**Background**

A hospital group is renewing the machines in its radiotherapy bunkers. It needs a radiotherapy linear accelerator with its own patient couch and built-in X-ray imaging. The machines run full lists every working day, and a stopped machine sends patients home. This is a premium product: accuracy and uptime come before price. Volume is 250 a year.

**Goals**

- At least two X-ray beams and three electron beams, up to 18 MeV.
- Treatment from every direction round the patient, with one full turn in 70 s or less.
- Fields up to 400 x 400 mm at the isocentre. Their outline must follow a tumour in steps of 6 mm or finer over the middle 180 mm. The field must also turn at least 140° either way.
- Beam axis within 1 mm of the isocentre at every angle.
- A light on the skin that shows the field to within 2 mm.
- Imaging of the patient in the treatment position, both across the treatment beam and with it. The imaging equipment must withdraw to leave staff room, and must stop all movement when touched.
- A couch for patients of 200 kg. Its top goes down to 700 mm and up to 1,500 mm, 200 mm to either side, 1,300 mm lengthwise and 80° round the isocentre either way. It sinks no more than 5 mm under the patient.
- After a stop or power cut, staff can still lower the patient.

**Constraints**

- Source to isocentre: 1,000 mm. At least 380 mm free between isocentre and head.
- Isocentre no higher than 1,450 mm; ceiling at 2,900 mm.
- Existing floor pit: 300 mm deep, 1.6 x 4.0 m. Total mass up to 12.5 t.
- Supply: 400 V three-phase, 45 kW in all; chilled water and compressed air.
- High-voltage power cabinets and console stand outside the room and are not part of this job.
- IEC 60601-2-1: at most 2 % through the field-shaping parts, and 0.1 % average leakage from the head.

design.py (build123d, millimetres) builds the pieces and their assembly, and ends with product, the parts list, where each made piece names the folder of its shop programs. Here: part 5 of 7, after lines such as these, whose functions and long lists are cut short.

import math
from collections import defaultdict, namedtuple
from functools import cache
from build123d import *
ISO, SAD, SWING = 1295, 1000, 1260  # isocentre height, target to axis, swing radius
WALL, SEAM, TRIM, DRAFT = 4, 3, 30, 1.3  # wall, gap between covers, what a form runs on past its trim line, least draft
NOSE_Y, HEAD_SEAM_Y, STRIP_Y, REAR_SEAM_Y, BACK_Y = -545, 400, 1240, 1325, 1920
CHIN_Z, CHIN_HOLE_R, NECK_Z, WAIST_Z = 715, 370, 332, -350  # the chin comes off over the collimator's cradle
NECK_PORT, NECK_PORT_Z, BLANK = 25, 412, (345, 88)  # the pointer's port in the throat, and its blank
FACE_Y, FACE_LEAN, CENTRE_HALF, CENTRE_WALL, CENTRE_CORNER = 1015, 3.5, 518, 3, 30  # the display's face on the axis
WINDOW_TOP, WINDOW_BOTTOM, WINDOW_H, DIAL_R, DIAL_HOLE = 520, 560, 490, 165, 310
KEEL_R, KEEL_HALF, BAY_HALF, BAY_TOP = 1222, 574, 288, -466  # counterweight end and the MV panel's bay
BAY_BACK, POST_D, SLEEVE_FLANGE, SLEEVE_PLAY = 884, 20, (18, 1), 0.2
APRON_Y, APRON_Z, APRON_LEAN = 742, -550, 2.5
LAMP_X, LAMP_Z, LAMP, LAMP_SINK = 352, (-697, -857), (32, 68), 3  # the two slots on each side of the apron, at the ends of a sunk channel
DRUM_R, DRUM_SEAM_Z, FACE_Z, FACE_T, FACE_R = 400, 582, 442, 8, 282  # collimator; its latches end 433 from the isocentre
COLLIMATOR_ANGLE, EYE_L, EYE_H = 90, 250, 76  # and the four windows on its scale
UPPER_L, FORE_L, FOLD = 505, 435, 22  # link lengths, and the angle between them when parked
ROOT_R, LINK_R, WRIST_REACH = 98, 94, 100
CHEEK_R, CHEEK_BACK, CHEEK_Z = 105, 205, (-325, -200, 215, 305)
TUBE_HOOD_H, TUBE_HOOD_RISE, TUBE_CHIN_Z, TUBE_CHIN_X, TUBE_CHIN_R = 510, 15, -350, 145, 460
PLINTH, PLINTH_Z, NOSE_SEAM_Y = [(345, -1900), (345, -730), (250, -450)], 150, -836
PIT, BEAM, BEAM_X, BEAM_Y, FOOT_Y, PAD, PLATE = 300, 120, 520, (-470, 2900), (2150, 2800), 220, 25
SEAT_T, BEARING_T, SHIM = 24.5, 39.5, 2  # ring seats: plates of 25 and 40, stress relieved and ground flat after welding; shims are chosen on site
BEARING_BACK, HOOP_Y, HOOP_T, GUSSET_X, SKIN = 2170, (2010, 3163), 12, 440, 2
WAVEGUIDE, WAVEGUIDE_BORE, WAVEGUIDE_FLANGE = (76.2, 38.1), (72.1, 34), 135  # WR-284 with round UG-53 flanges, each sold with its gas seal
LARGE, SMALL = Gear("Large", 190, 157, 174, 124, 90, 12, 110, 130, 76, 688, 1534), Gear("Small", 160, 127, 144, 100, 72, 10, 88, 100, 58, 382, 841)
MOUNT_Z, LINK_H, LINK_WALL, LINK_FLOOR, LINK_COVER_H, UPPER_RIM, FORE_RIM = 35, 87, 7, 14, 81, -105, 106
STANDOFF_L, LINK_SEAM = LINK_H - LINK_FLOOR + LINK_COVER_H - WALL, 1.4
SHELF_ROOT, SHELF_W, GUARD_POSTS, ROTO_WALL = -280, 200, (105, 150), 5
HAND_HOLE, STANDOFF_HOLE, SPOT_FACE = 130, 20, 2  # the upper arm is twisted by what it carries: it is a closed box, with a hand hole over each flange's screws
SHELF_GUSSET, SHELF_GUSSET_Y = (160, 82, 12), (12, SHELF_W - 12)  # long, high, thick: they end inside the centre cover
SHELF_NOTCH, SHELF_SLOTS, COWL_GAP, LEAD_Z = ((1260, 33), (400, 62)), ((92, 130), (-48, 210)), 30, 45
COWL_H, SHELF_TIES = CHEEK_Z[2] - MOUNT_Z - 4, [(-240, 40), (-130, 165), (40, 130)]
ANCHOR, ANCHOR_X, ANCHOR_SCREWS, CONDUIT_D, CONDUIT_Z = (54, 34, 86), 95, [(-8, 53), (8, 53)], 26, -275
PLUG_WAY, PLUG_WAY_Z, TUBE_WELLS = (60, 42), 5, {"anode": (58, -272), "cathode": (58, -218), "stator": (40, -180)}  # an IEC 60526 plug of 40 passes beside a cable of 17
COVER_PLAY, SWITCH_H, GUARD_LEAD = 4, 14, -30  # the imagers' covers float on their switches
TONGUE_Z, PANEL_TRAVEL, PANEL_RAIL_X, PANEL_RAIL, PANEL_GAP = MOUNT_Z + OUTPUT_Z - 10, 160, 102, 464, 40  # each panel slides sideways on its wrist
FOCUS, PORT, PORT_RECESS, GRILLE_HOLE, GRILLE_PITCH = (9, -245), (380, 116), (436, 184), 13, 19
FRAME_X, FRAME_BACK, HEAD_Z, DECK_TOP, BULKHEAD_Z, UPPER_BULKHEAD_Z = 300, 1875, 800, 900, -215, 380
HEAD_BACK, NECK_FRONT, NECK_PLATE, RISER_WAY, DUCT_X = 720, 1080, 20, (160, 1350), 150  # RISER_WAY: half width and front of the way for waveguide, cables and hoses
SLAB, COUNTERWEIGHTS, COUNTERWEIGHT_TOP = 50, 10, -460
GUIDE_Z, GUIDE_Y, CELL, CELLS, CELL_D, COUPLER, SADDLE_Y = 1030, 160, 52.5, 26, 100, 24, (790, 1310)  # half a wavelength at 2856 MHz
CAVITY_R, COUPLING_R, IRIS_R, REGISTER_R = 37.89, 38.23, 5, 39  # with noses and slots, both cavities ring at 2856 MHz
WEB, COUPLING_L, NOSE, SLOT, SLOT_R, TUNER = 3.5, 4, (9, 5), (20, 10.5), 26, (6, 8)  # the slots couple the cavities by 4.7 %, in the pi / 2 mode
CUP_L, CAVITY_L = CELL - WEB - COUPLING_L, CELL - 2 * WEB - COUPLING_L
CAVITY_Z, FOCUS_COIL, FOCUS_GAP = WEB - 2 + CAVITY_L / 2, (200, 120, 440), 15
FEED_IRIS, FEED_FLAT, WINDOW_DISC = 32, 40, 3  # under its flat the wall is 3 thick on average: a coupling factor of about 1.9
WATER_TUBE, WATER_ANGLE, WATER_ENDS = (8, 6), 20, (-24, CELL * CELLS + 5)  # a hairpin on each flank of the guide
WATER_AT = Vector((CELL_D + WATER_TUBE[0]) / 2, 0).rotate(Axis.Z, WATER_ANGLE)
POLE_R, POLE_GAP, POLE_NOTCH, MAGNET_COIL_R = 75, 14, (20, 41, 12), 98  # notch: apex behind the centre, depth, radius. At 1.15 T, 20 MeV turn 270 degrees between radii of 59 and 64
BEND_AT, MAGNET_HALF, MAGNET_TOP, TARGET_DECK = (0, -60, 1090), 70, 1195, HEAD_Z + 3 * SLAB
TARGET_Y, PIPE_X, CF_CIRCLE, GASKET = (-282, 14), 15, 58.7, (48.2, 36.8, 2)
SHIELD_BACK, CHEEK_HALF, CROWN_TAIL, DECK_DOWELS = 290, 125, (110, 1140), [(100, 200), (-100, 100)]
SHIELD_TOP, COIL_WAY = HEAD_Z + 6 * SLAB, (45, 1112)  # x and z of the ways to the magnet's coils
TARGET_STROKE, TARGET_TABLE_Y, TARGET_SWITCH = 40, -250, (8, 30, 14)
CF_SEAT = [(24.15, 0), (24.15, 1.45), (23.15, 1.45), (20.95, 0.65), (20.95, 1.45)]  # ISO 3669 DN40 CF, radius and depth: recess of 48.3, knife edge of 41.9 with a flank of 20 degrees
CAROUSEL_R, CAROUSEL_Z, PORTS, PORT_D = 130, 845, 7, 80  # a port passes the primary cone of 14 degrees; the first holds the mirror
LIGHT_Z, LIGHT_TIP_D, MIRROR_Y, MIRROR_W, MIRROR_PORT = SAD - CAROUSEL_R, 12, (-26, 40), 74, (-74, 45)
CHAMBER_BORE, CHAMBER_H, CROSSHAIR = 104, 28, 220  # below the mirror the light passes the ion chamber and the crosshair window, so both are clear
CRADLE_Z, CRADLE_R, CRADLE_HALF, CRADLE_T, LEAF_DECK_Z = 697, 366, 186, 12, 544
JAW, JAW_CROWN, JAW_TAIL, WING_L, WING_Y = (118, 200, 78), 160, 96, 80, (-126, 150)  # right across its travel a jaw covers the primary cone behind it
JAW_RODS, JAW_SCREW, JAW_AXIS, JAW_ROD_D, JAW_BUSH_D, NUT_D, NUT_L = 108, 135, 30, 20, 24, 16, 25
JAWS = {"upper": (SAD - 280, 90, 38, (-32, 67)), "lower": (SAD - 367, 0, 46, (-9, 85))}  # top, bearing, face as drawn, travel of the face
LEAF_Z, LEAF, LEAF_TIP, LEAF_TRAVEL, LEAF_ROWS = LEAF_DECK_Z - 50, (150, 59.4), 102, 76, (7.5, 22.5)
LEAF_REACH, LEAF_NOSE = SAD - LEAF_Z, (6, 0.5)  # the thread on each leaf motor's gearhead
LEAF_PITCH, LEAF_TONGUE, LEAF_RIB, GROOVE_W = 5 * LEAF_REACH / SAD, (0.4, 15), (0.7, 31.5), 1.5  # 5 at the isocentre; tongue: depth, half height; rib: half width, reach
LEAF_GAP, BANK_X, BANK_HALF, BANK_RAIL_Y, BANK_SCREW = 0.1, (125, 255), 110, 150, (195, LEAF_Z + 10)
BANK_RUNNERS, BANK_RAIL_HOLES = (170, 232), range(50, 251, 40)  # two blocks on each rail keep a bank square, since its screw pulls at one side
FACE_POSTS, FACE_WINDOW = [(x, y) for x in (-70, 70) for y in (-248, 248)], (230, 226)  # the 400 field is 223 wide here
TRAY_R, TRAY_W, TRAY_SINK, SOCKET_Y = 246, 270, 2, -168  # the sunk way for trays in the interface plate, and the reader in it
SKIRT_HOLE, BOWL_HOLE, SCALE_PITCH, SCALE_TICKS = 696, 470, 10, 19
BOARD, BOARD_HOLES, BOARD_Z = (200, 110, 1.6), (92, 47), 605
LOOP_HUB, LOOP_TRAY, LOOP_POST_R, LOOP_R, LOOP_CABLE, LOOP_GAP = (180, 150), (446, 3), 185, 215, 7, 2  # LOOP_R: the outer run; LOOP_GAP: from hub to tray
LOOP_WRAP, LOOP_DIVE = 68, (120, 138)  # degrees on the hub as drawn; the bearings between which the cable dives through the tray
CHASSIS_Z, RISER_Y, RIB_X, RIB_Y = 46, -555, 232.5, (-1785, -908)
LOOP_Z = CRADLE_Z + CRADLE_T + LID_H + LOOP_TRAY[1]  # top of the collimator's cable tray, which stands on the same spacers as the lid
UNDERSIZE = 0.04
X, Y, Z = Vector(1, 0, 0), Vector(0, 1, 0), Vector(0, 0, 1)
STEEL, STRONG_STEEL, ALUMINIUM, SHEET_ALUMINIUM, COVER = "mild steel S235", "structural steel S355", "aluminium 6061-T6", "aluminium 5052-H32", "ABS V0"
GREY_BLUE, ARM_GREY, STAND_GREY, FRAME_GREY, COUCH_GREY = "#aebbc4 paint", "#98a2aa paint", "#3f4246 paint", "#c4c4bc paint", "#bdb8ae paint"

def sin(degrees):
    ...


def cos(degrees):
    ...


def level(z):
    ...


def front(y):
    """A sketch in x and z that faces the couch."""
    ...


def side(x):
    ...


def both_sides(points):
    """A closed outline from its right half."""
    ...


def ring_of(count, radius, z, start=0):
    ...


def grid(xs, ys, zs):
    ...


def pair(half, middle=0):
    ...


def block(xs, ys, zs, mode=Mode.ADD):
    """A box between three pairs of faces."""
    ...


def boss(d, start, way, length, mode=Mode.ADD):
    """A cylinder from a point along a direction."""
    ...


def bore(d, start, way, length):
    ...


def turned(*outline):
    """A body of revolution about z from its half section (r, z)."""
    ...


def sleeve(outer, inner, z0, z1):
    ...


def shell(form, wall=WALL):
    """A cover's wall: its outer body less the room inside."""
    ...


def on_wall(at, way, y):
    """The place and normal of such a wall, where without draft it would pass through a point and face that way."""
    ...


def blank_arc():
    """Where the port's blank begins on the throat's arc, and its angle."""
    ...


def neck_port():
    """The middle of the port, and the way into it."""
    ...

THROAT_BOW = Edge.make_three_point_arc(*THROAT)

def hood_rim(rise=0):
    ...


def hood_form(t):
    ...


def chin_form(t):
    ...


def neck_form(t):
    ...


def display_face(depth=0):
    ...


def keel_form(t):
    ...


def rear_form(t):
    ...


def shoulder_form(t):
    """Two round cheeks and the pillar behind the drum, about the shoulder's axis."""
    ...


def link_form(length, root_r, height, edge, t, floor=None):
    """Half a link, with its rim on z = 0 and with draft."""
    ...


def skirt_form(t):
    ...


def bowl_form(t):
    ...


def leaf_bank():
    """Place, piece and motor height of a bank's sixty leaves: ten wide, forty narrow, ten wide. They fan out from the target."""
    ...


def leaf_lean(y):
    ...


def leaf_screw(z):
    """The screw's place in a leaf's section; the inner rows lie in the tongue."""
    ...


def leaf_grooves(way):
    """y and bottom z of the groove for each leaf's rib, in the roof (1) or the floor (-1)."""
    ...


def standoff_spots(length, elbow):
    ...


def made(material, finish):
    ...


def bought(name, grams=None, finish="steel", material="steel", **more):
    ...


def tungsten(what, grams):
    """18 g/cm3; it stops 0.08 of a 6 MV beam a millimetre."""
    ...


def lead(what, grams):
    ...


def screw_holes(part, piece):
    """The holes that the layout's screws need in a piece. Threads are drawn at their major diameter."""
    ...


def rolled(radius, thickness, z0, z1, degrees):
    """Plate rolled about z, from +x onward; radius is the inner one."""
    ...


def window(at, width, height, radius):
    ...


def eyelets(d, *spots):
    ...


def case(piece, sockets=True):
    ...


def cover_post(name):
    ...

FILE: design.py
@made(STEEL, FRAME_GREY)
def make_neck_rear_post():
    with BuildPart() as part:
        cover_post("Neck rear post")
        screw_holes(part, "Neck rear post")
    return part.part


@made(STEEL, FRAME_GREY)
def make_centre_post():
    with BuildPart() as part:
        cover_post("Centre post")
        screw_holes(part, "Centre post")
    return part.part


@made(STEEL, FRAME_GREY)
def make_keel_upper_post():
    with BuildPart() as part:
        cover_post("Keel upper post")
        screw_holes(part, "Keel upper post")
    return part.part


@made(STEEL, FRAME_GREY)
def make_keel_lower_post():
    with BuildPart() as part:
        cover_post("Keel lower post")
        screw_holes(part, "Keel lower post")
    return part.part


@made(STEEL, FRAME_GREY)
def make_rear_long_post():
    with BuildPart() as part:
        cover_post("Rear long post")
        screw_holes(part, "Rear long post")
    return part.part


@made(STEEL, FRAME_GREY)
def make_rear_short_post():
    with BuildPart() as part:
        cover_post("Rear short post")
        screw_holes(part, "Rear short post")
    return part.part


# Beam line. Tungsten alloy and lead come finished to drawing from a sinter works and a lead foundry: the shop has neither
def head_slab(half, back):
    return Face(Wire([Edge.make_three_point_arc((-half, -300), (0, -425), (half, -300)), *Wire.make_polygon([(half, -300), (half, back), (-half, back), (-half, -300)], close=False).edges()]))


def knife_edge(at, way):
    """The gasket's seat in a face; way points into the metal."""
    revolve(Plane(at, z_dir=way).location * (Plane.XZ * Face(Wire.make_polygon([(0, 0), *CF_SEAT, (0, CF_SEAT[-1][1])]))), Axis(at, way), mode=Mode.SUBTRACT)


def vacuum_flange(at, way, thickness=10):
    boss(70, at, way, thickness)
    knife_edge(at, way)


def stacked(length, depth=2):
    """The rim that the guide's pieces share: a spigot that enters the piece before, and a register for the next."""
    spigot = REGISTER_R - 0.03
    return [(spigot - 0.5, -2), (spigot, -1.5), (spigot, 0), (CELL_D / 2, 0), (CELL_D / 2, length), (REGISTER_R + 0.5, length), (REGISTER_R, length - 0.5), (REGISTER_R, length - depth)]


def cup_section():
    """An accelerating cavity as it is turned, down to the tip of its nose."""
    tip = WEB - 2 + NOSE[1]
    return [(IRIS_R, -2), *stacked(CUP_L), (CAVITY_R, CUP_L - 2), (CAVITY_R, tip), (IRIS_R, tip)]


def coupling_slots(turn):
    with BuildSketch(level(-2)) as slots:
        with PolarLocations(SLOT_R, 2, turn):
            SlotOverall(*SLOT, rotation=90)
    extrude(slots.sketch, WEB, mode=Mode.SUBTRACT)


def cell():
    """An accelerating cavity. It is tuned by denting its wall at the bottom of two pockets."""
    turned(*cup_section())
    trough = Face(Wire.make_polygon([(NOSE[0], WEB - 2), (CAVITY_R, WEB - 2), (CAVITY_R, CAVITY_Z), (NOSE[0], CAVITY_Z)]))
    revolve(Plane.XZ * trough.fillet_2d(4, trough.vertices().group_by(Axis.Y)[0]), Axis.Z, mode=Mode.SUBTRACT)
    coupling_slots(0)
    d, depth = TUNER
    pocket = Plane.XZ * Face(Wire.make_polygon([(0, 0), (d / 2, 0), (d / 2, depth), (0, depth + 0.3 * d)]))
    add([Plane(way * CELL_D / 2 + Z * CAVITY_Z, z_dir=-way) * Solid.revolve(pocket, 360, Axis.Z) for way in (X, -X)], mode=Mode.SUBTRACT)


POLE_L = MAGNET_HALF - POLE_GAP / 2
POLE = [(0, 0), (POLE_R - 1, 0), (POLE_R, 1), (POLE_R, POLE_L - 1), (POLE_R - 1, POLE_L), (0, POLE_L)]
GUN_FLANGE = [(10, -2), *stacked(20)[:5], (10, 20)]
EXIT_FLANGE = [(10, -20), (CELL_D / 2, -20), *stacked(0, 2.2)[4:], (10, -2.2)]


@made(STEEL, "#8a8f94 paint")
def make_carousel_shield():
    with BuildPart() as part:
        with BuildSketch():
            add(head_slab(FRAME_X - 3, SHIELD_BACK))
            eyelets(2 * CAROUSEL_R + PORT_D + 44, (0, -CAROUSEL_R))
            eyelets(190, (0, 0))
            window((-DUCT_X, 110), 56, 420, 10)  # the cables' duct
        extrude(amount=SLAB, dir=Z)
        screw_holes(part, "Carousel shield")
    return part.part


@made(STEEL, "#8a8f94 paint")
def make_target_shield():
    with BuildPart() as part:
        with BuildSketch():
            add(head_slab(FRAME_X - 3, SHIELD_BACK))
            eyelets(88, (0, 0))
            eyelets(LIGHT_TIP_D, (0, -CAROUSEL_R))
        extrude(amount=SLAB, dir=Z)
        screw_holes(part, "Target shield")
    return part.part


@lead("shield slab with steel sleeves and thread inserts", 143000)
def make_magnet_shield():
    with BuildPart() as part:
        with BuildSketch():
            add(head_slab(FRAME_X - 3, SHIELD_BACK))
            window((0, 100), 2 * (MAGNET_HALF + SLAB + 8), 600, 10)
            window((0, -200), 80, 360, 10)
        extrude(amount=SLAB, dir=Z)
        screw_holes(part, "Magnet shield")
    return part.part


@made(STEEL, "#8a8f94 paint")
def make_guide_shield():
    with BuildPart() as part:
        block(pair(SLAB / 2), (300, 1500), (DECK_TOP + 5, 1095))
        screw_holes(part, "Guide shield")
    return part.part


@bought(f"ROD M20x{3 * SLAB + 45}")
def make_guide_shield_stud():
    with BuildPart() as part:
        boss(20, (0, 0, 0), -Z, 3 * SLAB + 45)
    return part.part


@made(STEEL, "#2850a0 paint")
def make_magnet_cheek():
    with BuildPart() as part:
        block((MAGNET_HALF, MAGNET_HALF + SLAB), pair(CHEEK_HALF), (TARGET_DECK, MAGNET_TOP))
        screw_holes(part, "Magnet cheek")
    return part.part


@made(STEEL, "#2850a0 paint")
def make_magnet_bridge():
    with BuildPart() as part:
        block(pair(MAGNET_HALF + SLAB), pair(75, BEND_AT[1]), (MAGNET_TOP, MAGNET_TOP + 20))
        screw_holes(part, "Magnet bridge")
    return part.part


@lead("shield cap with steel thread inserts", 56000)
def make_crown_shield():
    with BuildPart() as part:
        with BuildSketch(side(0)):  # over the bridge, and down into the target's slot
            Polygon(CROWN_TAIL, (CROWN_TAIL[0], 1238), (-100, 1238), (-198, 1220), (-296, 1180), (-296, SAD + 12), (-161, SAD + 12), (-161, 1130), (-136, 1170),
                    (-136, MAGNET_TOP + 20), (16, MAGNET_TOP + 20), (16, 1170), (36, CROWN_TAIL[1]), align=None)
        extrude(amount=MAGNET_HALF, both=True)
        for hand in (1, -1):
            block((hand * 38, hand * MAGNET_HALF), (-296, -198), (SAD, SHIELD_TOP + 2), Mode.SUBTRACT)
        screw_holes(part, "Crown shield")
    return part.part


@lead("shield arch with steel sleeves", 101000)
def make_drift_shield():
    with BuildPart() as part:
        half, nose, back = MAGNET_HALF + SLAB + 7, BEND_AT[1] + CHEEK_HALF + 1, SHIELD_BACK - 2
        with BuildSketch(side(0)):  # it shuts the slabs' window behind the target, and laps over the cheeks
            Polygon((nose, TARGET_DECK), (back, TARGET_DECK), (back, SHIELD_TOP - 10), (220, SHIELD_TOP - 10), (200, 1208), (CROWN_TAIL[0], 1228), (17, 1232),
                    (17, MAGNET_TOP + 1), (nose, MAGNET_TOP + 1), align=None)
        extrude(amount=half, both=True)
        block(pair(MAGNET_HALF + 1), (0, CROWN_TAIL[0] + 1), (CROWN_TAIL[1] - 1, SWING), Mode.SUBTRACT)
        for width, start, rise in ((40, nose, 20), (122, GUIDE_Y - 52, 42), (122, GUIDE_Y - 24, 53)):  # over drift tube, flange and guide
            with BuildSketch(front(back)):
                with Locations((0, GUIDE_Z + rise)):
                    RectangleRounded(width, 200, min(rise - 2, 36), align=(Align.CENTER, Align.MAX))
            extrude(amount=back - start, mode=Mode.SUBTRACT)
        with BuildSketch(front(back)):
            with Locations([(x, COIL_WAY[1]) for x in pair(COIL_WAY[0])]):
                SlotOverall(26, 12)
        extrude(amount=back - nose, mode=Mode.SUBTRACT)
        for x, y in DECK_DOWELS:
            bore(20, (x, y, TARGET_DECK), Z, 12)
        screw_holes(part, "Drift shield")
    return part.part


@made(STEEL, "zinc steel")
def make_magnet_pole():
    with BuildPart() as part:
        turned(*POLE)
        apex, depth, radius = POLE_NOTCH
        with BuildSketch():  # the beam comes in across one edge of the notch, and leaves across the other
            with Locations(Pos(-apex, 0) * Rot(0, 0, -45)):
                RectangleRounded(2 * POLE_R, 2 * POLE_R, radius, align=Align.MIN)
        extrude(amount=depth, mode=Mode.SUBTRACT)
        screw_holes(part, "Magnet pole")
    return part.part


@bought("water-jacketed magnet coil 40 V 30 A, 250 turns", 4600, "copper", "copper")
def make_magnet_coil():
    with BuildPart() as part:
        sleeve(2 * MAGNET_COIL_R, 2 * POLE_R + 0.2, 15, POLE_L - 0.5)
    return part.part


@bought("270 degree vacuum chamber with energy slit, exit window, and a drift tube with welded bellows", 1800, "stainless steel")
def make_bend_chamber():
    with BuildPart() as part:
        z = GUIDE_Z - BEND_AT[2]
        boss(2 * POLE_R + 10, (-POLE_GAP / 2, 0, 0), X, POLE_GAP)
        boss(24, (0, 0, z), Y, GUIDE_Y - 22 - BEND_AT[1])
        for y in range(110, 160, 10):
            boss(34, (0, y, z), Y, 5)
        vacuum_flange((0, GUIDE_Y - 20 - BEND_AT[1], z), -Y)
        screw_holes(part, "Bend chamber")
    return part.part


@tungsten("primary collimator", 13900)
def make_primary_collimator():
    with BuildPart() as part:
        turned((25, -SLAB), (42, -SLAB), (43, 1 - SLAB), (43, 0), (67, 0), (67, 39), (66, 40), (4, 40))  # 90 thick, it passes 0.08 %
        screw_holes(part, "Primary collimator")
    return part.part


@bought("pneumatic cylinder with slide table, bore 16, stroke 40, with valve 24 V, a magnet in the table, and end locks that hold without air", 650, "aluminium", "aluminium")
def make_target_slide():
    with BuildPart() as part:
        block(pair(25), (-372, -195), (0, 34))
        block(pair(8.05), (-330.05, -209.95), (24, 34), Mode.SUBTRACT)
        screw_holes(part, "Target slide")
    return part.part


@bought("pneumatic cylinder with slide table, bore 16, stroke 40, with valve 24 V, a magnet in the table, and end locks that hold without air", 200)
def make_target_table():
    with BuildPart() as part:
        block(pair(22), (-290, -210), (34.05, SAD - 4 - TARGET_DECK))
        block(pair(8), (-290, -210), (24.05, 35))
        screw_holes(part, "Target table")
    return part.part


@bought("two-channel reed position switch 24 V", 15, "black plastic", "PBT-GF30")
def make_target_switch():
    with BuildPart() as part:
        thick, long, high = TARGET_SWITCH
        block((-thick, 0), pair(long / 2), pair(high / 2))
        screw_holes(part, "Target switch")
    return part.part


@made("copper", "copper")
def make_target_bar():
    with BuildPart() as part:
        block(pair(PIPE_X - 3), TARGET_Y, pair(4, SAD))
        bore(10, (0, 0, SAD - 4), Z, 8)
        screw_holes(part, "Target bar")
    return part.part


@made("copper", "copper")
def make_target_pipe():
    with BuildPart() as part:
        tail, tip = TARGET_Y
        with BuildLine(level(SAD)) as line:
            Line((PIPE_X, tail), (PIPE_X, tip))
            ThreePointArc((PIPE_X, tip), (0, tip + PIPE_X), (-PIPE_X, tip))
            Line((-PIPE_X, tip), (-PIPE_X, tail))
        with BuildSketch(Plane((PIPE_X, tail, SAD), z_dir=Y)):
            Circle(3)
            eyelets(4, (0, 0))
        sweep(path=line.line)
    return part.part


@bought("tungsten target button 10 x 8")
def make_target_button():
    with BuildPart() as part:
        boss(9.95, (0, 0, 0), Z, 8)
    return part.part


@bought("flat servo gearmotor 24 V 15 W with flange output, brake and multi-turn potentiometer", 600, "black paint")
def make_carousel_gearmotor():
    with BuildPart() as part:
        block(pair(43), pair(43), (0, 6))
        sleeve(70, 50.1, 6, 38)
        screw_holes(part, "Carousel gearmotor")
    return part.part


@bought("flat servo gearmotor 24 V 15 W with flange output, brake and multi-turn potentiometer", 200)
def make_carousel_flange():
    with BuildPart() as part:
        boss(50, (0, 0, 6.05), Z, CAROUSEL_Z - HEAD_Z - 6.05)
        screw_holes(part, "Carousel flange")
    return part.part


@made(ALUMINIUM, "aluminium")
def make_carousel():
    with BuildPart() as part:
        with BuildSketch():
            Circle(CAROUSEL_R + PORT_D / 2 + 16)
            eyelets(PORT_D, *ring_of(PORTS, CAROUSEL_R, 0, 90)[1:])
            window((0, CAROUSEL_R + sum(MIRROR_PORT) / 2), PORT_D, MIRROR_PORT[1] - MIRROR_PORT[0], 3)
        extrude(amount=10)
        screw_holes(part, "Carousel")
    return part.part


@made("copper", "copper")
def make_flattening_filter():
    with BuildPart() as part:
        turned((0, -6), (PORT_D / 2 - 0.7, -6), (PORT_D / 2 - 0.2, -5.5), (PORT_D / 2 - 0.2, 0), (PORT_D / 2 + 12, 0), (PORT_D / 2 + 12, 3), (36, 3), (17, 14), (1.5, 30), (0, 30))
        screw_holes(part, "Flattening filter")
    return part.part


@made("brass C260", "brass")
def make_scattering_foil():
    with BuildPart() as part:
        boss(PORT_D + 24, (0, 0, 0), Z, 0.5)
        screw_holes(part, "Scattering foil")
    return part.part


@bought(f"transparent dual transmission ion chamber, aperture {CHAMBER_BORE}, windows and electrodes of ITO-coated film", 900, "clear", "aluminium")
def make_ion_chamber():
    with BuildPart() as part:
        turned((0, 0), (82, 0), (82, 6), (66, 6), (66, CHAMBER_H), (0, CHAMBER_H))
        bore(CHAMBER_BORE, (0, 0, 0), Z, CHAMBER_H - 0.5)  # its windows and electrodes are drawn as one film
        screw_holes(part, "Ion chamber")
    return part.part


@bought("halogen cold-light source 24 V 100 W for a fibre light guide", 600, "black anodised aluminium", "aluminium")
def make_field_light():
    with BuildPart() as part:
        case("Field light", False)
        screw_holes(part, "Field light")
    return part.part


@bought("quartz fibre light guide with a flanged right-angle tip, spot 2", 120, "stainless steel")
def make_light_tip():
    with BuildPart() as part:
        r, z = LIGHT_TIP_D / 2 - 0.03, LIGHT_Z - TARGET_DECK
        turned((0, z - 5), (r - 1, z - 5), (r, z - 4), (r, 0), (19, 0), (19, 4), (4, 4), (4, 8), (0, 8))
        bore(6, (0, 0, z), Y, r)  # the spot lies at the bottom, on the axis
        screw_holes(part, "Light tip")
    return part.part


@bought("front-surface mirror on a 45 degree mount", 70, "aluminium", "aluminium")
def make_field_mirror():
    with BuildPart() as part:
        (near, far), z = MIRROR_Y, LIGHT_Z - CAROUSEL_Z - 10
        with BuildSketch(side(0)):
            Polygon((near, z - near), (far, z - far), (far, z - far + 2), (near, z - near + 2), align=None)
        extrude(amount=MIRROR_W / 2 + 2, both=True)
        for hand in (1, -1):
            with BuildSketch(side(hand * (MIRROR_W / 2 + 1))):
                Polygon((near, 0), (z + 1, 0), (near, z - near + 1), align=None)
            extrude(amount=1, both=True)
            block((hand * MIRROR_W / 2, hand * (PORT_D / 2 + 11)), pair(10), (0, 3))
        screw_holes(part, "Field mirror")
    return part.part


@made("copper", "copper")
def make_guide_cell():
    with BuildPart() as part:
        cell()
    return part.part


@made("copper", "copper")
def make_coupler_cell():
    with BuildPart() as part:
        cell()
        block(pair(CELL_D / 2), (FEED_FLAT, CELL_D / 2), pair(WAVEGUIDE_BORE[1] / 2, CAVITY_Z), Mode.SUBTRACT)
        bore(FEED_IRIS, (0, FEED_FLAT, CAVITY_Z), -Y, 10)
    return part.part


@made("copper", "copper")
def make_coupling_disc():
    with BuildPart() as part:
        # the coupling cavities lie on the axis, not beside it, and the energy is set by the RF power with no switch
        turned((IRIS_R, -2 - NOSE[1]), (NOSE[0], -2 - NOSE[1]), (NOSE[0], -2), *stacked(CELL - CUP_L), (COUPLING_R, CELL - CUP_L - 2), (COUPLING_R, WEB - 2), (IRIS_R, WEB - 2))
        coupling_slots(90)
    return part.part


@made("copper", "copper")
def make_buncher_plug():
    with BuildPart() as part:
        face, r = -2 - CAVITY_L / 2, CAVITY_R - 0.03  # it halves the first cavity, for the slow electrons from the gun
        turned((IRIS_R, face), (r - 0.5, face), (r, face + 0.5), (r, -2), *stacked(CELL - CUP_L, 2.2), (IRIS_R, CELL - CUP_L - 2.2))
    return part.part


@made("stainless steel 304", "stainless steel")
def make_gun_flange():
    with BuildPart() as part:
        turned(*GUN_FLANGE)
        knife_edge((0, 0, 20), -Z)
        screw_holes(part, "Gun flange")
    return part.part


@made("stainless steel 304", "stainless steel")
def make_exit_flange():
    with BuildPart() as part:
        turned(*EXIT_FLANGE)
        knife_edge((0, 0, -20), Z)
        screw_holes(part, "Exit flange")
    return part.part


@bought("copper gasket DN40 CF", None, "copper", "copper")
def make_copper_gasket():
    with BuildPart() as part:
        outer, inner, half = (size / 2 for size in GASKET)
        edge, tip = CF_SEAT[3]
        face = [(inner, half), (edge, half), (edge, tip), (edge + (half - tip) * cos(20) / sin(20), half), (outer, half)]  # as the knife edges have bitten it
        turned(*[(r, -z) for r, z in face], *face[::-1])
    return part.part


@bought("focus coil 40 V 30 A with two separate steering windings 3 A and a water jacket", 52000, "#b06a30 paint", "copper")
def make_focus_coil():
    with BuildPart() as part:
        sleeve(*FOCUS_COIL[:2], 0, FOCUS_COIL[2])
    return part.part


@bought("epoxy potting resin", 2200, "black plastic", "resin")
def make_coil_potting():
    with BuildPart() as part:
        sleeve(FOCUS_COIL[1] - 0.06, CELL_D + 0.06, 0, FOCUS_COIL[2])
        for at in grid(pair(WATER_AT.X), pair(WATER_AT.Y), [0]):
            bore(WATER_TUBE[0] + 1, at, Z, FOCUS_COIL[2])
    return part.part


@made("copper", "copper")
def make_guide_pipe():
    with BuildPart() as part:
        (tip, tail), half = WATER_ENDS, WATER_AT.Y
        with BuildLine(Plane.YZ) as line:
            Line((half, tail), (half, tip))
            ThreePointArc((half, tip), (0, tip - half), (-half, tip))
            Line((-half, tip), (-half, tail))
        with BuildSketch(Plane((0, half, tail))):
            Circle(WATER_TUBE[0] / 2)
            eyelets(WATER_TUBE[1], (0, 0))
        sweep(path=line.line)
    return part.part


@bought("gridded electron gun 25 kV with two DN40 CF pumping ports", 4000, "white ceramic")
def make_electron_gun():
    with BuildPart() as part:
        turned((0, 2), (19, 2), (19, 45), (32, 45), (32, 130), (42, 130), (42, 210), (0, 210))
        vacuum_flange((0, 0, 0), Z)
        boss(30, (-60, 0, 90), X, 120)
        for hand in (1, -1):
            vacuum_flange((70 * hand, 0, 90), X * -hand, 12)
        screw_holes(part, "Electron gun")
    return part.part


@bought("ion pump 8 l/s with its own 24 V controller", 4500, "stainless steel")
def make_ion_pump():
    with BuildPart() as part:
        boss(30, (0, 0, 0), X, 70)
        vacuum_flange((0, 0, 0), X)
        block((70, 180), pair(18), pair(60))
        screw_holes(part, "Ion pump")
    return part.part


@bought("all-metal bakeable angle valve DN40 CF, hand-worked, with a capped roughing port", 1700, "stainless steel")
def make_roughing_valve():
    with BuildPart() as part:
        boss(38, (5, 0, 0), X, 45)
        vacuum_flange((0, 0, 0), X)
        boss(58, (48, 0, 0), X, 72)
        boss(17, (120, 0, 0), X, 18)
        boss(38, (78, 0, 0), Z, 55)
        boss(70, (78, 0, 50), Z, 24)
        screw_holes(part, "Roughing valve")
    return part.part


@made(ALUMINIUM, "aluminium")
def make_guide_saddle():
    with BuildPart() as part:
        with BuildSketch(front(10)):
            Polygon(*both_sides([(130, DECK_TOP + SHIM), (130, DECK_TOP + 20), (100, DECK_TOP + 20), (100, GUIDE_Z - 1)]), align=None)
            eyelets(CELL_D, (0, GUIDE_Z))
            window((0, GUIDE_Z), 2 * WATER_AT.X + 10, 2 * WATER_AT.Y + 10, 5)  # for the water pipes
        extrude(amount=20)
        screw_holes(part, "Guide saddle")
    return part.part


@made("stainless steel 304", "stainless steel")
def make_saddle_shim():
    with BuildPart() as part:
        block(pair(130), pair(10), (0, SHIM))
        screw_holes(part, "Saddle shim")
    return part.part


@made(ALUMINIUM, "aluminium")
def make_guide_cap():
    with BuildPart() as part:
        with BuildSketch(front(10)):
            Polygon(*both_sides([(100, GUIDE_Z + 1), (100, GUIDE_Z + 21), (74, GUIDE_Z + 21), (40, GUIDE_Z + 72)]), align=None)
            eyelets(CELL_D, (0, GUIDE_Z))
            window((0, GUIDE_Z), 2 * WATER_AT.X + 10, 2 * WATER_AT.Y + 10, 5)  # for the water pipes
        extrude(amount=20)
        screw_holes(part, "Guide cap")
    return part.part


# Collimator
def jaw_wall(half, tier):
    block((CRADLE_HALF, CRADLE_HALF + CRADLE_T), pair(half), (LEAF_DECK_Z + 10, CRADLE_Z))
    bore(NUT_D + 1, (CRADLE_HALF, JAW_SCREW, JAWS[tier][0] - JAW[2] + JAW_AXIS), X, CRADLE_T)
    bore(24, (CRADLE_HALF, 0, 668), X, CRADLE_T)


def miniature_runner():
    block(pair(30), pair(16), (-16, -4))
    block(pair(30), pair(7.53), (-10.03, 0), Mode.SUBTRACT)


def collared_screw(travel):
    """The nut stops against a collar at each end of its travel."""
    shut, wide = travel
    boss(8, (shut - NUT_L, 0, 0), X, CRADLE_T + 20 - shut + NUT_L)
    boss(11.5, (shut - NUT_L, 0, 0), -X, 4)
    boss(13, (wide, 0, 0), X, 6)


def leaf(pitches, slot_z):
    """A wedge that points at the target: a tongue on one side, a groove in the other and a guide rib on each edge; round at the tip, and slotted from the tail for its screw. It passes 0.9 %."""
    length, half, (deep, tongue), (rib, reach) = LEAF[0], LEAF[1] / 2, LEAF_TONGUE, LEAF_RIB
    flank = lambda way, step: [(way * (pitches * LEAF_PITCH * (1 - z / LEAF_REACH) - LEAF_GAP) / 2 + shift, z) for z, shift in ((-half, 0), (-step, 0), (-step, deep), (step, deep), (step, 0), (half, 0))]
    edge = [(rib / 2, half), (rib, reach), (-rib, reach), (-rib / 2, half)]
    extrude(side(0) * Face(Wire.make_polygon([*flank(1, tongue), *edge, *flank(-1, tongue + 1.3)[::-1], *[(-y, -z) for y, z in edge]])), length, dir=X)
    with BuildSketch(front(2 * LEAF_PITCH)) as outline:
        with BuildLine():
            ThreePointArc((7, reach + 1), (0, 0), (7, -reach - 1))
            Polyline((7, -reach - 1), (length, -reach - 1), (length, reach + 1), (7, reach + 1))
        make_face()
        with Locations((length, slot_z)):
            Rectangle(180, 5, mode=Mode.SUBTRACT)
    extrude(outline.sketch, 4 * LEAF_PITCH, dir=-Y, mode=Mode.INTERSECT)


def grooved(way):
    with BuildSketch(side(BANK_X[0])) as grooves:
        for y, z in leaf_grooves(way):
            with Locations((y, z - way)):
                Rectangle(GROOVE_W, 2)
    extrude(grooves.sketch, BANK_X[1] - BANK_X[0], mode=Mode.SUBTRACT)


def eye_windows():
    """Each is half in the skirt and half in the bowl."""
    with BuildSketch(side(0)) as eye:
        with BuildLine():
            for way in (1, -1):
                ThreePointArc((-EYE_L / 2, DRUM_SEAM_Z), (0, DRUM_SEAM_Z + way * EYE_H / 2), (EYE_L / 2, DRUM_SEAM_Z))
        make_face()
    for turn in (0, 90):
        extrude(eye.sketch.rotate(Axis.Z, turn), DRUM_R + 10, both=True, mode=Mode.SUBTRACT)


SCREW_DRIVE = "lead screw drive Tr8x2 with geared DC motor 24 V 15 W and geared multi-turn potentiometer"
LEAF_DRIVE = "micro lead screw actuator 8 mm, DC motor 24 V 1 W, planetary 16:1, encoder"


@made(STEEL, "zinc steel")
def make_cradle_plate():
    with BuildPart() as part:
        with BuildSketch(level(CRADLE_Z)):
            Circle(CRADLE_R)
            window((0, 0), JAW[1] + 8, 2 * CRADLE_HALF, 4)
            window((-160, 0), 46, 24, 8)  # for the cable
        extrude(amount=CRADLE_T)
        screw_holes(part, "Cradle plate")
    return part.part


@made(ALUMINIUM, "aluminium")
def make_cable_hub():
    with BuildPart() as part:
        sleeve(*LOOP_HUB, 0, HEAD_Z - SEAT_T - LOOP_Z - LOOP_GAP)
        screw_holes(part, "Cable hub")
    return part.part


@made(SHEET_ALUMINIUM, "aluminium")
def make_cable_tray():
    with BuildPart() as part:
        with BuildSketch():
            Circle(LOOP_TRAY[0] / 2)
            eyelets(LOOP_HUB[0], (0, 0))
            window(Rot(0, 0, sum(LOOP_DIVE) / 2) * Pos(LOOP_TRAY[0] / 2, 0), 36, 76, 5)
        extrude(amount=LOOP_TRAY[1])
        screw_holes(part, "Cable tray")
    return part.part


@made(STEEL, "zinc steel")
def make_upper_jaw_wall():
    with BuildPart() as part:
        jaw_wall(CRADLE_HALF + CRADLE_T, "upper")
        screw_holes(part, "Upper jaw wall")
    return part.part


@made(STEEL, "zinc steel")
def make_lower_jaw_wall():
    with BuildPart() as part:
        jaw_wall(CRADLE_HALF, "lower")
        block((CRADLE_HALF, CRADLE_HALF + CRADLE_T), pair(76), (LEAF_DECK_Z, JAWS["lower"][0] + 3), Mode.SUBTRACT)  # for the open jaw's tail
        screw_holes(part, "Lower jaw wall")
    return part.part


@tungsten("jaw", 33200)
def make_jaw():
    with BuildPart() as part:
        length, width, height = JAW  # 78 thick, it passes 0.2 %
        with BuildSketch():
            half = [(0, width / 2), (WING_L, width / 2), (length, JAW_TAIL / 2)]
            Polygon(*[(x, -y) for x, y in half], *half[::-1], align=None)
        extrude(amount=height)
        boss(2 * JAW_CROWN, (JAW_CROWN, -width, height / 2), Y, 2 * width, Mode.INTERSECT)
        for y in WING_Y:
            block((0, WING_L), (math.copysign(width / 2 - 8, y), y), pair(22, JAW_AXIS))
        for y in pair(JAW_RODS):
            bore(JAW_BUSH_D, (0, y, JAW_AXIS), X, length)
        bore(12, (0, JAW_SCREW, JAW_AXIS), X, WING_L)
        bore(NUT_D, (WING_L, JAW_SCREW, JAW_AXIS), -X, NUT_L)
    return part.part


@bought("bronze bush 20 x 24 x 80", None, "bronze", "bronze")
def make_jaw_bush():
    with BuildPart() as part:
        boss(JAW_BUSH_D + 0.04, (0, 0, 0), X, WING_L)
        bore(JAW_ROD_D + 0.05, (0, 0, 0), X, WING_L)
    return part.part


@made("hardened shaft steel", "steel")
def make_jaw_rod():
    with BuildPart() as part:
        boss(JAW_ROD_D - UNDERSIZE, (-CRADLE_HALF, 0, 0), X, 2 * CRADLE_HALF)
        screw_holes(part, "Jaw rod")
    return part.part


@bought(SCREW_DRIVE, 260, "black paint")
def make_screw_gearmotor():
    with BuildPart() as part:
        block((CRADLE_T, CRADLE_T + 4), pair(9), pair(26))
        boss(32, (CRADLE_T, 0, 0), X, 70)
        bore(8.1, (CRADLE_T, 0, 0), X, 20)
        screw_holes(part, "Screw gearmotor")
    return part.part


@bought(SCREW_DRIVE, 100)
def make_upper_lead_screw():
    with BuildPart() as part:
        collared_screw(face + WING_L - CRADLE_HALF for face in JAWS["upper"][3])
    return part.part


@bought(SCREW_DRIVE, 80)
def make_lower_lead_screw():
    with BuildPart() as part:
        collared_screw(face + WING_L - CRADLE_HALF for face in JAWS["lower"][3])
    return part.part


@bought(SCREW_DRIVE, 100)
def make_bank_lead_screw():
    with BuildPart() as part:
        collared_screw(BANK_X[0] - CRADLE_HALF + NUT_L - travel for travel in (LEAF_TIP, 0))
    return part.part


@bought(SCREW_DRIVE, 30, "bronze", "bronze")
def make_lead_nut():
    with BuildPart() as part:
        boss(NUT_D + 0.04, (0, 0, 0), X, NUT_L)
        bore(8.06, (0, 0, 0), X, NUT_L)
    return part.part


@made(STEEL, "zinc steel")
def make_leaf_deck():
    with BuildPart() as part:
        with BuildSketch(level(LEAF_DECK_Z)):
            RectangleRounded(520, 530, 80)
            window((0, 0), 200, 200, 8)
        extrude(amount=10)
        screw_holes(part, "Leaf deck")
    return part.part


@made(STEEL, "zinc steel")
def make_drive_hanger():
    with BuildPart() as part:
        block((CRADLE_HALF, CRADLE_HALF + CRADLE_T), pair(21, BANK_SCREW[0]), (BANK_SCREW[1] - 30, LEAF_DECK_Z))
        bore(NUT_D + 1, (CRADLE_HALF, *BANK_SCREW), X, CRADLE_T)
        screw_holes(part, "Drive hanger")
    return part.part


@bought("miniature profile rail guide, size 15, with end stops", 250)
def make_bank_rail():
    with BuildPart() as part:
        shut, wide = BANK_RUNNERS[0] - LEAF_TIP - 33, BANK_RUNNERS[1] + 33
        block((shut - 3, wide + 3), pair(7.5), (-10, 0))
        for x in (shut, wide):
            block(pair(3, x), pair(10), (-10, -4))
        screw_holes(part, "Bank rail")
    return part.part

@bought("miniature profile rail guide, size 15, with end stops", 90)
def make_bank_runner():
    with BuildPart() as part:
        miniature_runner()
        screw_holes(part, "Bank runner")
    return part.part


@made("stainless steel 304", "stainless steel")
def make_bank_roof():
    with BuildPart() as part:
        block(BANK_X, pair(BANK_RAIL_Y + 20), (LEAF_Z + 30, LEAF_Z + 34))
        grooved(1)
        screw_holes(part, "Bank roof")
    return part.part


@made("stainless steel 304", "stainless steel")
def make_bank_floor():
    with BuildPart() as part:
        block(BANK_X, pair(BANK_HALF + 20), (LEAF_Z - 38, LEAF_Z - 30))
        grooved(-1)
        screw_holes(part, "Bank floor")
    return part.part


@made(ALUMINIUM, "aluminium")
def make_bank_backing():
    with BuildPart() as part:
        block(BANK_X, pair(BANK_HALF + 20), (LEAF_Z + 34, LEAF_Z + 46))  # it bears the leaves when the head is down
        screw_holes(part, "Bank backing")
    return part.part


@bought("60-channel optical position sensor 24 V, the second readout of each leaf", 90, "green plastic", "aluminium")
def make_leaf_sensor():
    with BuildPart() as part:
        block((BANK_X[0] - 12, BANK_X[0]), pair(BANK_HALF + 5), (LEAF_Z + 33, LEAF_Z + 46))
        screw_holes(part, "Leaf sensor")
    return part.part


@made(ALUMINIUM, "aluminium")
def make_bank_cheek():
    with BuildPart() as part:
        block(BANK_X, pair(10), pair(30, LEAF_Z))
        screw_holes(part, "Bank cheek")
    return part.part


@made("stainless steel 304", "stainless steel")
def make_bank_lug():
    with BuildPart() as part:
        block((BANK_X[0], BANK_X[0] + 25), (BANK_HALF + 30, BANK_SCREW[0] + 16), (LEAF_Z - 5, LEAF_Z + 30))
        bore(NUT_D, (BANK_X[0], *BANK_SCREW), X, 25)
    return part.part


@made(ALUMINIUM, "aluminium")
def make_leaf_motor_plate():
    with BuildPart() as part:
        with BuildSketch(side(BANK_X[1])):
            with Locations((0, LEAF_Z)):
                Rectangle(2 * BANK_HALF + 40, 60)
            with Locations([Pos(y, LEAF_Z) * Rot(0, 0, leaf_lean(y)) * Pos(*leaf_screw(z)) for y, _, z in leaf_bank()]):
                Circle(LEAF_NOSE[0] / 2, mode=Mode.SUBTRACT)
        extrude(amount=6)
        screw_holes(part, "Leaf motor plate")
    return part.part


@tungsten("wide leaf", 750)
def make_wide_leaf():
    with BuildPart() as part:
        leaf(2, LEAF_ROWS[1])
    return part.part


@tungsten("low wide leaf", 750)
def make_low_wide_leaf():
    with BuildPart() as part:
        leaf(2, -LEAF_ROWS[1])
    return part.part


@tungsten("outer slot leaf", 370)
def make_outer_slot_leaf():
    with BuildPart() as part:
        leaf(1, LEAF_ROWS[1])
    return part.part


@tungsten("low outer slot leaf", 370)
def make_low_outer_slot_leaf():
    with BuildPart() as part:
        leaf(1, -LEAF_ROWS[1])
    return part.part


@tungsten("inner slot leaf", 370)
def make_inner_slot_leaf():
    with BuildPart() as part:
        leaf(1, LEAF_ROWS[0])
    return part.part


@tungsten("low inner slot leaf", 370)
def make_low_inner_slot_leaf():
    with BuildPart() as part:
        leaf(1, -LEAF_ROWS[0])
    return part.part


@bought(LEAF_DRIVE, 12, threads=[{"male": True, "d": LEAF_NOSE[0], "pitch": LEAF_NOSE[1], "from": [0, 0, 0], "to": [-6, 0, 0]}])
def make_leaf_motor():
    with BuildPart() as part:
        with BuildSketch(side(0)):  # case and screw are drawn as prisms
            RegularPolygon(3.8, 8, major_radius=False, rotation=22.5)
        extrude(amount=42)
        boss(LEAF_NOSE[0], (0, 0, 0), -X, 6)
        block((-95, 0), pair(0.8), pair(0.8))
    return part.part


@bought(LEAF_DRIVE, None, "bronze", "bronze")
def make_leaf_nut():
    with BuildPart() as part:
        block((-8, 0), pair(1.15), pair(2.46))
        block((-8, 0), pair(0.83), pair(0.83), Mode.SUBTRACT)
    return part.part


@bought("60-channel DC servo amplifier 24 V 3 A that plugs onto the leaf motors", 220, "green plastic", "aluminium")
def make_leaf_amplifier():
    with BuildPart() as part:
        block((BANK_X[1] + 48, BANK_X[1] + 56), pair(BANK_HALF + 3), pair(27, LEAF_Z))
        for y in pair(BANK_HALF + 10):
            block((BANK_X[1] + 6, BANK_X[1] + 56), pair(7, y), pair(7, LEAF_Z))
        screw_holes(part, "Leaf amplifier")
    return part.part


@made(ALUMINIUM, "aluminium")
def make_face_post():
    with BuildPart() as part:
        end = FACE_Z + FACE_T - LEAF_DECK_Z
        turned((0, end), (6, end), (6, end + WALL), (9.5, end + WALL), (10, end + WALL + 0.5), (10, 0), (0, 0))
        screw_holes(part, "Face post")
    return part.part


@made("FR4", "green")
def make_driver_board():
    with BuildPart() as part:
        with BuildSketch():
            Rectangle(*BOARD[:2])
            eyelets(3.2, *grid(pair(BOARD_HOLES[0]), pair(BOARD_HOLES[1]), [0]))
        extrude(amount=BOARD[2])
    return part.part


@made("acrylic", "black plastic")
def make_scale_plate():
    with BuildPart() as part:
        with BuildSketch():
            with Locations((0, DRUM_SEAM_Z - BOARD_Z)):
                RectangleRounded(EYE_L, EYE_H + 24, 8)
        extrude(amount=3)
        with BuildSketch(level(3)):
            with Locations((0, DRUM_SEAM_Z - BOARD_Z)), GridLocations(SCALE_PITCH, 0, SCALE_TICKS, 1):
                Rectangle(0.2, 24)
        extrude(amount=-0.3, mode=Mode.SUBTRACT)
        screw_holes(part, "Scale plate")
    return part.part


@made(COVER, GREY_BLUE)
def make_collimator_skirt():
    with BuildPart() as part:
        shell(skirt_form)
        split(bisect_by=level(DRUM_SEAM_Z + SEAM / 2))
        bore(SKIRT_HOLE, (0, 0, CRADLE_Z - 10), Z, 30)
        eye_windows()
        screw_holes(part, "Collimator skirt")
    return part.part


@made(COVER, GREY_BLUE)
def make_collimator_bowl():
    with BuildPart() as part:
        shell(bowl_form)
        split(bisect_by=level(DRUM_SEAM_Z - SEAM / 2), keep=Keep.BOTTOM)
        bore(BOWL_HOLE, (0, 0, FACE_Z), Z, 30)
        eye_windows()
        screw_holes(part, "Collimator bowl")
    return part.part


@bought("round-ended locating pin 9 x 12, for the accessory mount", None, "steel", "steel")
def make_guard_stud():
    with BuildPart() as part:
        boss(8.94, (0, 0, 0), -Z, 6)
        boss(11, (0, 0, 0), Z, 6)
        fillet(part.edges().group_by(Axis.Z)[-1], 3)
    return part.part


def tray_way(inset):
    with BuildSketch(mode=Mode.PRIVATE) as way:
        Circle(TRAY_R - inset)
        Rectangle(TRAY_W - 2 * inset, 2 * TRAY_R, mode=Mode.INTERSECT)
        if inset < 7:
            fillet(way.vertices(), 7 - inset)
    return way.sketch.face()


@made(ALUMINIUM, "#cdbf9f aluminium")
def make_interface_plate():
    with BuildPart() as part:
        with BuildSketch(level(FACE_Z)):
            Circle(FACE_R)
            window((0, 0), *FACE_WINDOW, 10)
            eyelets(33, (0, SOCKET_Y))
        extrude(amount=FACE_T)
        extrude(level(FACE_Z) * tray_way(0), TRAY_SINK, Z, mode=Mode.SUBTRACT)
        screw_holes(part, "Interface plate")
    return part.part


@made("acrylic", "clear")
def make_crosshair_window():
    with BuildPart() as part:
        with BuildSketch(level(FACE_Z + FACE_T)):
            RectangleRounded(FACE_WINDOW[0] + 16, 290, 10)
        extrude(amount=2)
        with BuildSketch(level(FACE_Z + FACE_T + 2)):  # its shadow marks the beam's axis
            Rectangle(CROSSHAIR, 0.2)
            Rectangle(0.2, CROSSHAIR)
        extrude(amount=-0.3, mode=Mode.SUBTRACT)
        screw_holes(part, "Crosshair window")
    return part.part


@made(ALUMINIUM, "#cdbf9f aluminium")
def make_accessory_guide():
    with BuildPart() as part:
        with BuildSketch(level(FACE_Z - 8)) as outline:
            Polygon((150, -128), (232, -128), (260, -70), (260, 70), (232, 128), (150, 128), (150, 112), (220, 112), (240, 68), (240, -68), (220, -112), (150, -112), align=None)
            fillet(outline.vertices(), 6)
        extrude(amount=8)
        screw_holes(part, "Accessory guide")
    return part.part


@bought("spring latch for accessory trays", 60, "blackened steel")
def make_accessory_latch():
    with BuildPart() as part:
        block(pair(11), pair(38), (-3, 0))
        block(pair(8), pair(18), (-9, -3))
        screw_holes(part, "Accessory latch")
    return part.part


@bought("accessory code reader 24 V, RS-485, 32 mm", 50, "blackened steel")
def make_accessory_socket():
    with BuildPart() as part:
        turned((0, FACE_T), (16, FACE_T), (16, 0), (15, -1), (10, -1), (10, 4), (0, 4))
        block(pair(30), pair(19), (FACE_T, FACE_T + 8))
        screw_holes(part, "Accessory socket")
    return part.part


# Gantry covers
@made(COVER, GREY_BLUE)
def make_head_hood():
    with BuildPart() as part:
        shell(hood_form)
        with Locations(hood_rim().location * Pos(0, REAR_SEAM_Y - 10)):
            Box(1300, 2200, 600, align=(Align.CENTER, Align.MAX, Align.MIN), mode=Mode.INTERSECT)
        screw_holes(part, "Head hood")
    return part.part


@made(COVER, GREY_BLUE)
def make_chin_cover():
    with BuildPart() as part:
        shell(chin_form)
        block(pair(600), (-700, HEAD_SEAM_Y - SEAM), (600, 915), Mode.INTERSECT)
        bore(2 * CHIN_HOLE_R, (0, 0, CHIN_Z - 5), Z, 20)
        screw_holes(part, "Chin cover")
    return part.part


@made(COVER, GREY_BLUE)
def make_neck_cover():
    with BuildPart() as part:
        shell(neck_form)
        block(pair(600), (HEAD_SEAM_Y, REAR_SEAM_Y), (NECK_Z, 865), Mode.INTERSECT)
        at, way = neck_port()
        bore(NECK_PORT, at - way, way, WALL + 2)
        screw_holes(part, "Neck cover")
    return part.part


@made("ABS", GREY_BLUE)
def make_port_blank():
    with BuildPart() as part:
        start, degrees = blank_arc()
        edge = [Vector(x, *tuple(THROAT_BOW.arc_center)[:2]) + Vector(0, cos(start), sin(start)) * (THROAT_BOW.radius - t) for x, t in both_sides([(BLANK[0] / 2, 0), (BLANK[0] / 2, SKIN)])]
        revolve(Face(Wire.make_polygon(edge)), Axis((0, *tuple(THROAT_BOW.arc_center)[:2]), X), degrees)
    return part.part


@made(SHEET_ALUMINIUM, GREY_BLUE)
def make_centre_cover():
    with BuildPart() as part:
        with BuildSketch(Plane((0, FACE_Y, 0), x_dir=X, z_dir=display_face().y_dir)):
            for inset, mode in ((0, Mode.ADD), (CENTRE_WALL, Mode.SUBTRACT)):
                with Locations((0, 300)):
                    RectangleRounded(2 * (CENTRE_HALF - inset), 600 - 2 * inset, CENTRE_CORNER - inset, mode=mode)
        extrude(amount=420, both=True)
        block(pair(600), (900, REAR_SEAM_Y + 25), (WAIST_Z + SEAM, NECK_Z - SEAM), Mode.INTERSECT)
        bore(DIAL_HOLE, (0, FACE_Y, 0), -display_face().z_dir, 10)
        with BuildSketch(side(0)):  # for the shoulders' shelves and cables
            with Locations(SHELF_NOTCH[0]):
                RectangleRounded(*SHELF_NOTCH[1], 8)
        extrude(amount=600, both=True, mode=Mode.SUBTRACT)
        screw_holes(part, "Centre cover")
    return part.part


@made("acrylic", "#08080a plastic")
def make_display_window():
    with BuildPart() as part:
        with BuildSketch() as outline:
            Polygon(*both_sides([(WINDOW_BOTTOM / 2, -WINDOW_H / 2), (WINDOW_TOP / 2, WINDOW_H / 2)]), align=None)
            fillet(outline.vertices(), 45)
            eyelets(2 * DIAL_R + 2, (0, 0))
        extrude(amount=3)
    return part.part


@made("acrylic", "#2e2a24 plastic")
def make_dial_glass():
    with BuildPart() as part:
        boss(2 * DIAL_R, (0, 0, 0), Z, 5)
    return part.part


@bought("axis position display 24 V 20 W", 2500, "black plastic", "ABS")
def make_position_display():
    with BuildPart() as part:
        boss(2 * DIAL_R + 20, (0, 1040, 0), Y, 65)
        block(pair(100), (1095, 1105), (BULKHEAD_Z + PLATE, 0))
        block(pair(150), (1095, 1145), (BULKHEAD_Z + PLATE, BULKHEAD_Z + PLATE + 6))
        screw_holes(part, "Position display")
    return part.part


@made(COVER, GREY_BLUE)
def make_counterweight_cover():
    with BuildPart() as part:
        shell(keel_form)
        block(pair(700), (600, REAR_SEAM_Y), (-1400, WAIST_Z), Mode.INTERSECT)
        with BuildSketch(front(BAY_BACK)):
            with Locations((0, BAY_TOP - 500)):
                RectangleRounded(2 * BAY_HALF, 1000, 20)
        extrude(amount=300, mode=Mode.SUBTRACT)
        with BuildSketch(front(APRON_Y + 40)):
            with Locations(grid(pair(LAMP_X), LAMP_Z, [0])):
                RectangleRounded(*LAMP, 9)
        extrude(amount=60, mode=Mode.SUBTRACT)
        screw_holes(part, "Counterweight cover")
    return part.part


@made("acrylic", "#18120e plastic")
def make_sensor_window():
    with BuildPart() as part:
        with BuildSketch():
            RectangleRounded(LAMP[0] + 30, LAMP_Z[0] - LAMP_Z[1] + LAMP[1] + 30, 8)
        extrude(amount=3)
    return part.part


@made(COVER, GREY_BLUE)
def make_right_rear_cover():
    with BuildPart() as part:
        shell(rear_form)
        block((SEAM / 2, 700), (REAR_SEAM_Y + 10, BACK_Y), pair(1400), Mode.INTERSECT)
        screw_holes(part, "Right rear cover")
    return part.part


@made(COVER, GREY_BLUE)
def make_left_rear_cover():
    with BuildPart() as part:
        shell(rear_form)
        block((-700, -SEAM / 2), (REAR_SEAM_Y + 10, BACK_Y), pair(1400), Mode.INTERSECT)
        screw_holes(part, "Left rear cover")
    return part.part


# Imaging arms
def link_room(length, root_r, seats, closed=False):
    """The hollow of a link; under the joints its floor may be thicker, and a wall may close its rim."""
    with BuildPart() as room:
        add(link_form(length, root_r, LINK_H, 10, LINK_WALL, LINK_FLOOR + seats))
        if seats:
            with BuildSketch(level(LINK_H - LINK_FLOOR - seats)):
                with Locations((length / 2, 0)):
                    RectangleRounded(length - 176, 140, 20)
            extrude(amount=seats, taper=45)
        if closed:
            split(bisect_by=level(LINK_WALL))
            fillet(room.faces().sort_by(Axis.Z)[0].edges(), 3)
            for x in (0, length):
                boss(HAND_HOLE, (x, 0, -TRIM), Z, TRIM + LINK_WALL)
    return room.part


def link_casting(length, root_r, seats=0, closed=False):
    """A trough or a closed box, with its floor on top."""
    add(link_form(length, root_r, LINK_H, 14, 0))
    add(link_room(length, root_r, seats, closed), mode=Mode.SUBTRACT)


def shoulder_housing(hand):
    shell(shoulder_form, ROTO_WALL)
    for reach, depth in SHELF_SLOTS:
        with BuildSketch(front(depth)) as slot:
            with Locations((hand * (reach - 150), SHELF_NOTCH[0][1])):
                RectangleRounded(300, SHELF_NOTCH[1][1], 10.5)
        extrude(slot.sketch, depth - 50, mode=Mode.SUBTRACT)


def plug_way(x, y, z):
    """For the tube's high-voltage cables, through a wall at y."""
    with BuildSketch(front(y)) as way:
        with Locations((x, z + PLUG_WAY_Z)):
            SlotOverall(*PLUG_WAY, rotation=90)
    extrude(way.sketch, 12, both=True, mode=Mode.SUBTRACT)


def standoff(flats, length, d):
    with BuildSketch() as hexagon:
        RegularPolygon(flats / 2, 6, major_radius=False)
    extrude(hexagon.sketch, length)
    boss(d, (0, 0, 0), -Z, 2 * d)


def wrist_plate(reach):
    with BuildSketch() as outline:
        Polygon(*both_sides([(85, reach), (85, 15 - WRIST_REACH), (50, 15)]), align=None)
        Circle(55)
        eyelets(26, (0, 0))
    extrude(outline.sketch, 20)


def tongue_slot(wrist=Location()):
    """For the tongue and its cable; a finger's 25 are left at each end of the travel"""
    with BuildSketch(Plane(wrist * front(-WRIST_REACH).location)) as slot:
        with Locations((0, TONGUE_Z)):
            RectangleRounded(174, 2 * (PANEL_TRAVEL + 35), 8)
    extrude(slot.sketch, 10, mode=Mode.SUBTRACT)


def grille():
    """The hood's vent holes (x, z): staggered columns in a field that narrows outward."""
    columns = [(108 - k * GRILLE_PITCH * cos(30), 212 - 3.2 * k, k % 2 / 2) for k in range(17)]
    return [(x, TUBE_HOOD_RISE + (n + shift) * GRILLE_PITCH) for x, half, shift in columns for n in range(-12, 12) if abs(n + shift) * GRILLE_PITCH <= half]


@made(STRONG_STEEL, GREY_BLUE)
def make_shoulder_shelf():
    with BuildPart() as part:
        with BuildSketch(level(-PLATE / 2)):
            Polygon((SHELF_ROOT, 0), (80, 0), (80, SHELF_W - 30), (50, SHELF_W), (SHELF_ROOT, SHELF_W), align=None)
            Circle(ROOT_R)
            eyelets(LARGE.body + 0.1, (0, 0))
            eyelets(6.6, *SHELF_TIES)  # for cable ties
        extrude(amount=PLATE)
        screw_holes(part, "Shoulder shelf")
    return part.part


@made(STRONG_STEEL, GREY_BLUE)
def make_shoulder_foot():
    with BuildPart() as part:
        block((SHELF_ROOT - PLATE, SHELF_ROOT), (0, SHELF_W), pair(100))
        screw_holes(part, "Shoulder foot")
    return part.part


@made(STRONG_STEEL, GREY_BLUE)
def make_shelf_gusset():
    with BuildPart() as part:
        long, high, thick = SHELF_GUSSET
        with BuildSketch(front(0)), Locations((SHELF_ROOT, 0)):  # its corner is clipped for the foot's weld
            Polygon((10, 0), (0, -10), (0, -high), (15, -high), (long, -10), (long, 0), align=None)
        extrude(amount=thick / 2, both=True)
    return part.part


@made(SHEET_ALUMINIUM, GREY_BLUE)
def make_motor_cowl():
    with BuildPart() as part:
        rolled(LARGE.flange / 2, 3, 0, COWL_H, 360 - COWL_GAP)
        screw_holes(part, "Motor cowl")
    return part.part


@made("PVC", GREY_BLUE)
def make_right_shoulder_housing():
    with BuildPart() as part:
        shoulder_housing(1)
        screw_holes(part, "Right shoulder housing")
    return part.part


@made("PVC", GREY_BLUE)
def make_left_shoulder_housing():
    with BuildPart() as part:
        shoulder_housing(-1)
        plug_way(0, -CHEEK_R, CONDUIT_Z)
        screw_holes(part, "Left shoulder housing")
    return part.part


@made("aluminium A356", ARM_GREY)
def make_upper_arm():
    with BuildPart() as part:
        link_casting(UPPER_L, ROOT_R, closed=True)
        for x in standoff_spots(UPPER_L, UPPER_L):
            bore(STANDOFF_HOLE, (x, 0, 0), Z, LINK_WALL)
        for x, gear in ((0, LARGE), (UPPER_L, SMALL)):  # pads with a pilot for each output flange
            boss(gear.output + 20, (x, 0, LINK_H), Z, 3)
            bore(gear.output + 0.1, (x, 0, LINK_H + 1), Z, 5)
            bore(30, (x, 0, 0), Z, LINK_H + 5)
        screw_holes(part, "Upper arm")
    return part.part


@made("aluminium A356", ARM_GREY)
def make_forearm():
    with BuildPart() as part:
        link_casting(FORE_L, LINK_R, 4)
        for x in (0, FORE_L):  # a seat for each reducer
            bore(SMALL.flange + 1, (x, 0, LINK_H - LINK_FLOOR - 2), -Z, 10)
            bore(SMALL.body + 0.1, (x, 0, 0), Z, LINK_H)
        screw_holes(part, "Forearm")
    return part.part


@made(COVER, ARM_GREY)
def make_upper_arm_cover():
    with BuildPart() as part:
        shell(lambda t: link_form(UPPER_L, ROOT_R, LINK_COVER_H, 26, t))
        split(bisect_by=level(LINK_SEAM))
        screw_holes(part, "Upper arm cover")
    return part.part


@made(COVER, ARM_GREY)
def make_forearm_cover():
    with BuildPart() as part:
        shell(lambda t: link_form(FORE_L, LINK_R, LINK_COVER_H, 26, t))
        split(bisect_by=level(LINK_SEAM))
        screw_holes(part, "Forearm cover")
    return part.part


@made("ABS", ARM_GREY)
def make_elbow_guard():
    with BuildPart() as part:
        with BuildSketch():
            with Locations((-50, 0)):
                SlotOverall(280, 96)
        extrude(amount=12)
        screw_holes(part, "Elbow guard")
    return part.part


@bought("nylon spacer 6.4 x 20 x 14", None, "black plastic", "PA6")
def make_guard_buffer():
    with BuildPart() as part:
        sleeve(20, 6.4, 0, 14)
    return part.part


@bought("sprung bumper switch M6, NC contact 24 V, opens at 20 N from any side, 4 travel", 25, "black plastic", "steel", stud=6)
def make_guard_switch():
    with BuildPart() as part:
        boss(24, (0, 0, 0), Z, SWITCH_H)
        boss(6, (0, 0, 0), -Z, 12)
        screw_holes(part, "Guard switch")
    return part.part


@bought("sprung cover mount M5, NC contact 24 V, opens at 25 N from any side, 4 travel", 35, "black anodised aluminium", "aluminium")
def make_cover_switch():
    with BuildPart() as part:
        at, out = on_wall((0, 0, 0), Z, SWITCH_H / 2)
        block(pair(12), pair(SWITCH_H / 2), (-36, -12))
        boss(12, at - out * WALL, -out, 10)
        screw_holes(part, "Cover switch")
    return part.part


@bought("hex standoff M6 x 150, male-female", None, "aluminium", "aluminium", stud=6)
def make_link_standoff():
    with BuildPart() as part:
        standoff(13, STANDOFF_L, 6)
        screw_holes(part, "Link standoff")
    return part.part


@bought("hex standoff M6 x 100, male-female", None, "aluminium", "aluminium", stud=6)
def make_plinth_standoff():
    with BuildPart() as part:
        standoff(13, PLINTH_Z - WALL - CHASSIS_Z, 6)
        screw_holes(part, "Plinth standoff")
    return part.part


@bought("hex standoff M3 x 80, male-female", None, "brass", "brass", stud=3)
def make_board_standoff():
    with BuildPart() as part:
        standoff(5.5, 80, 3)
        screw_holes(part, "Board standoff")
    return part.part
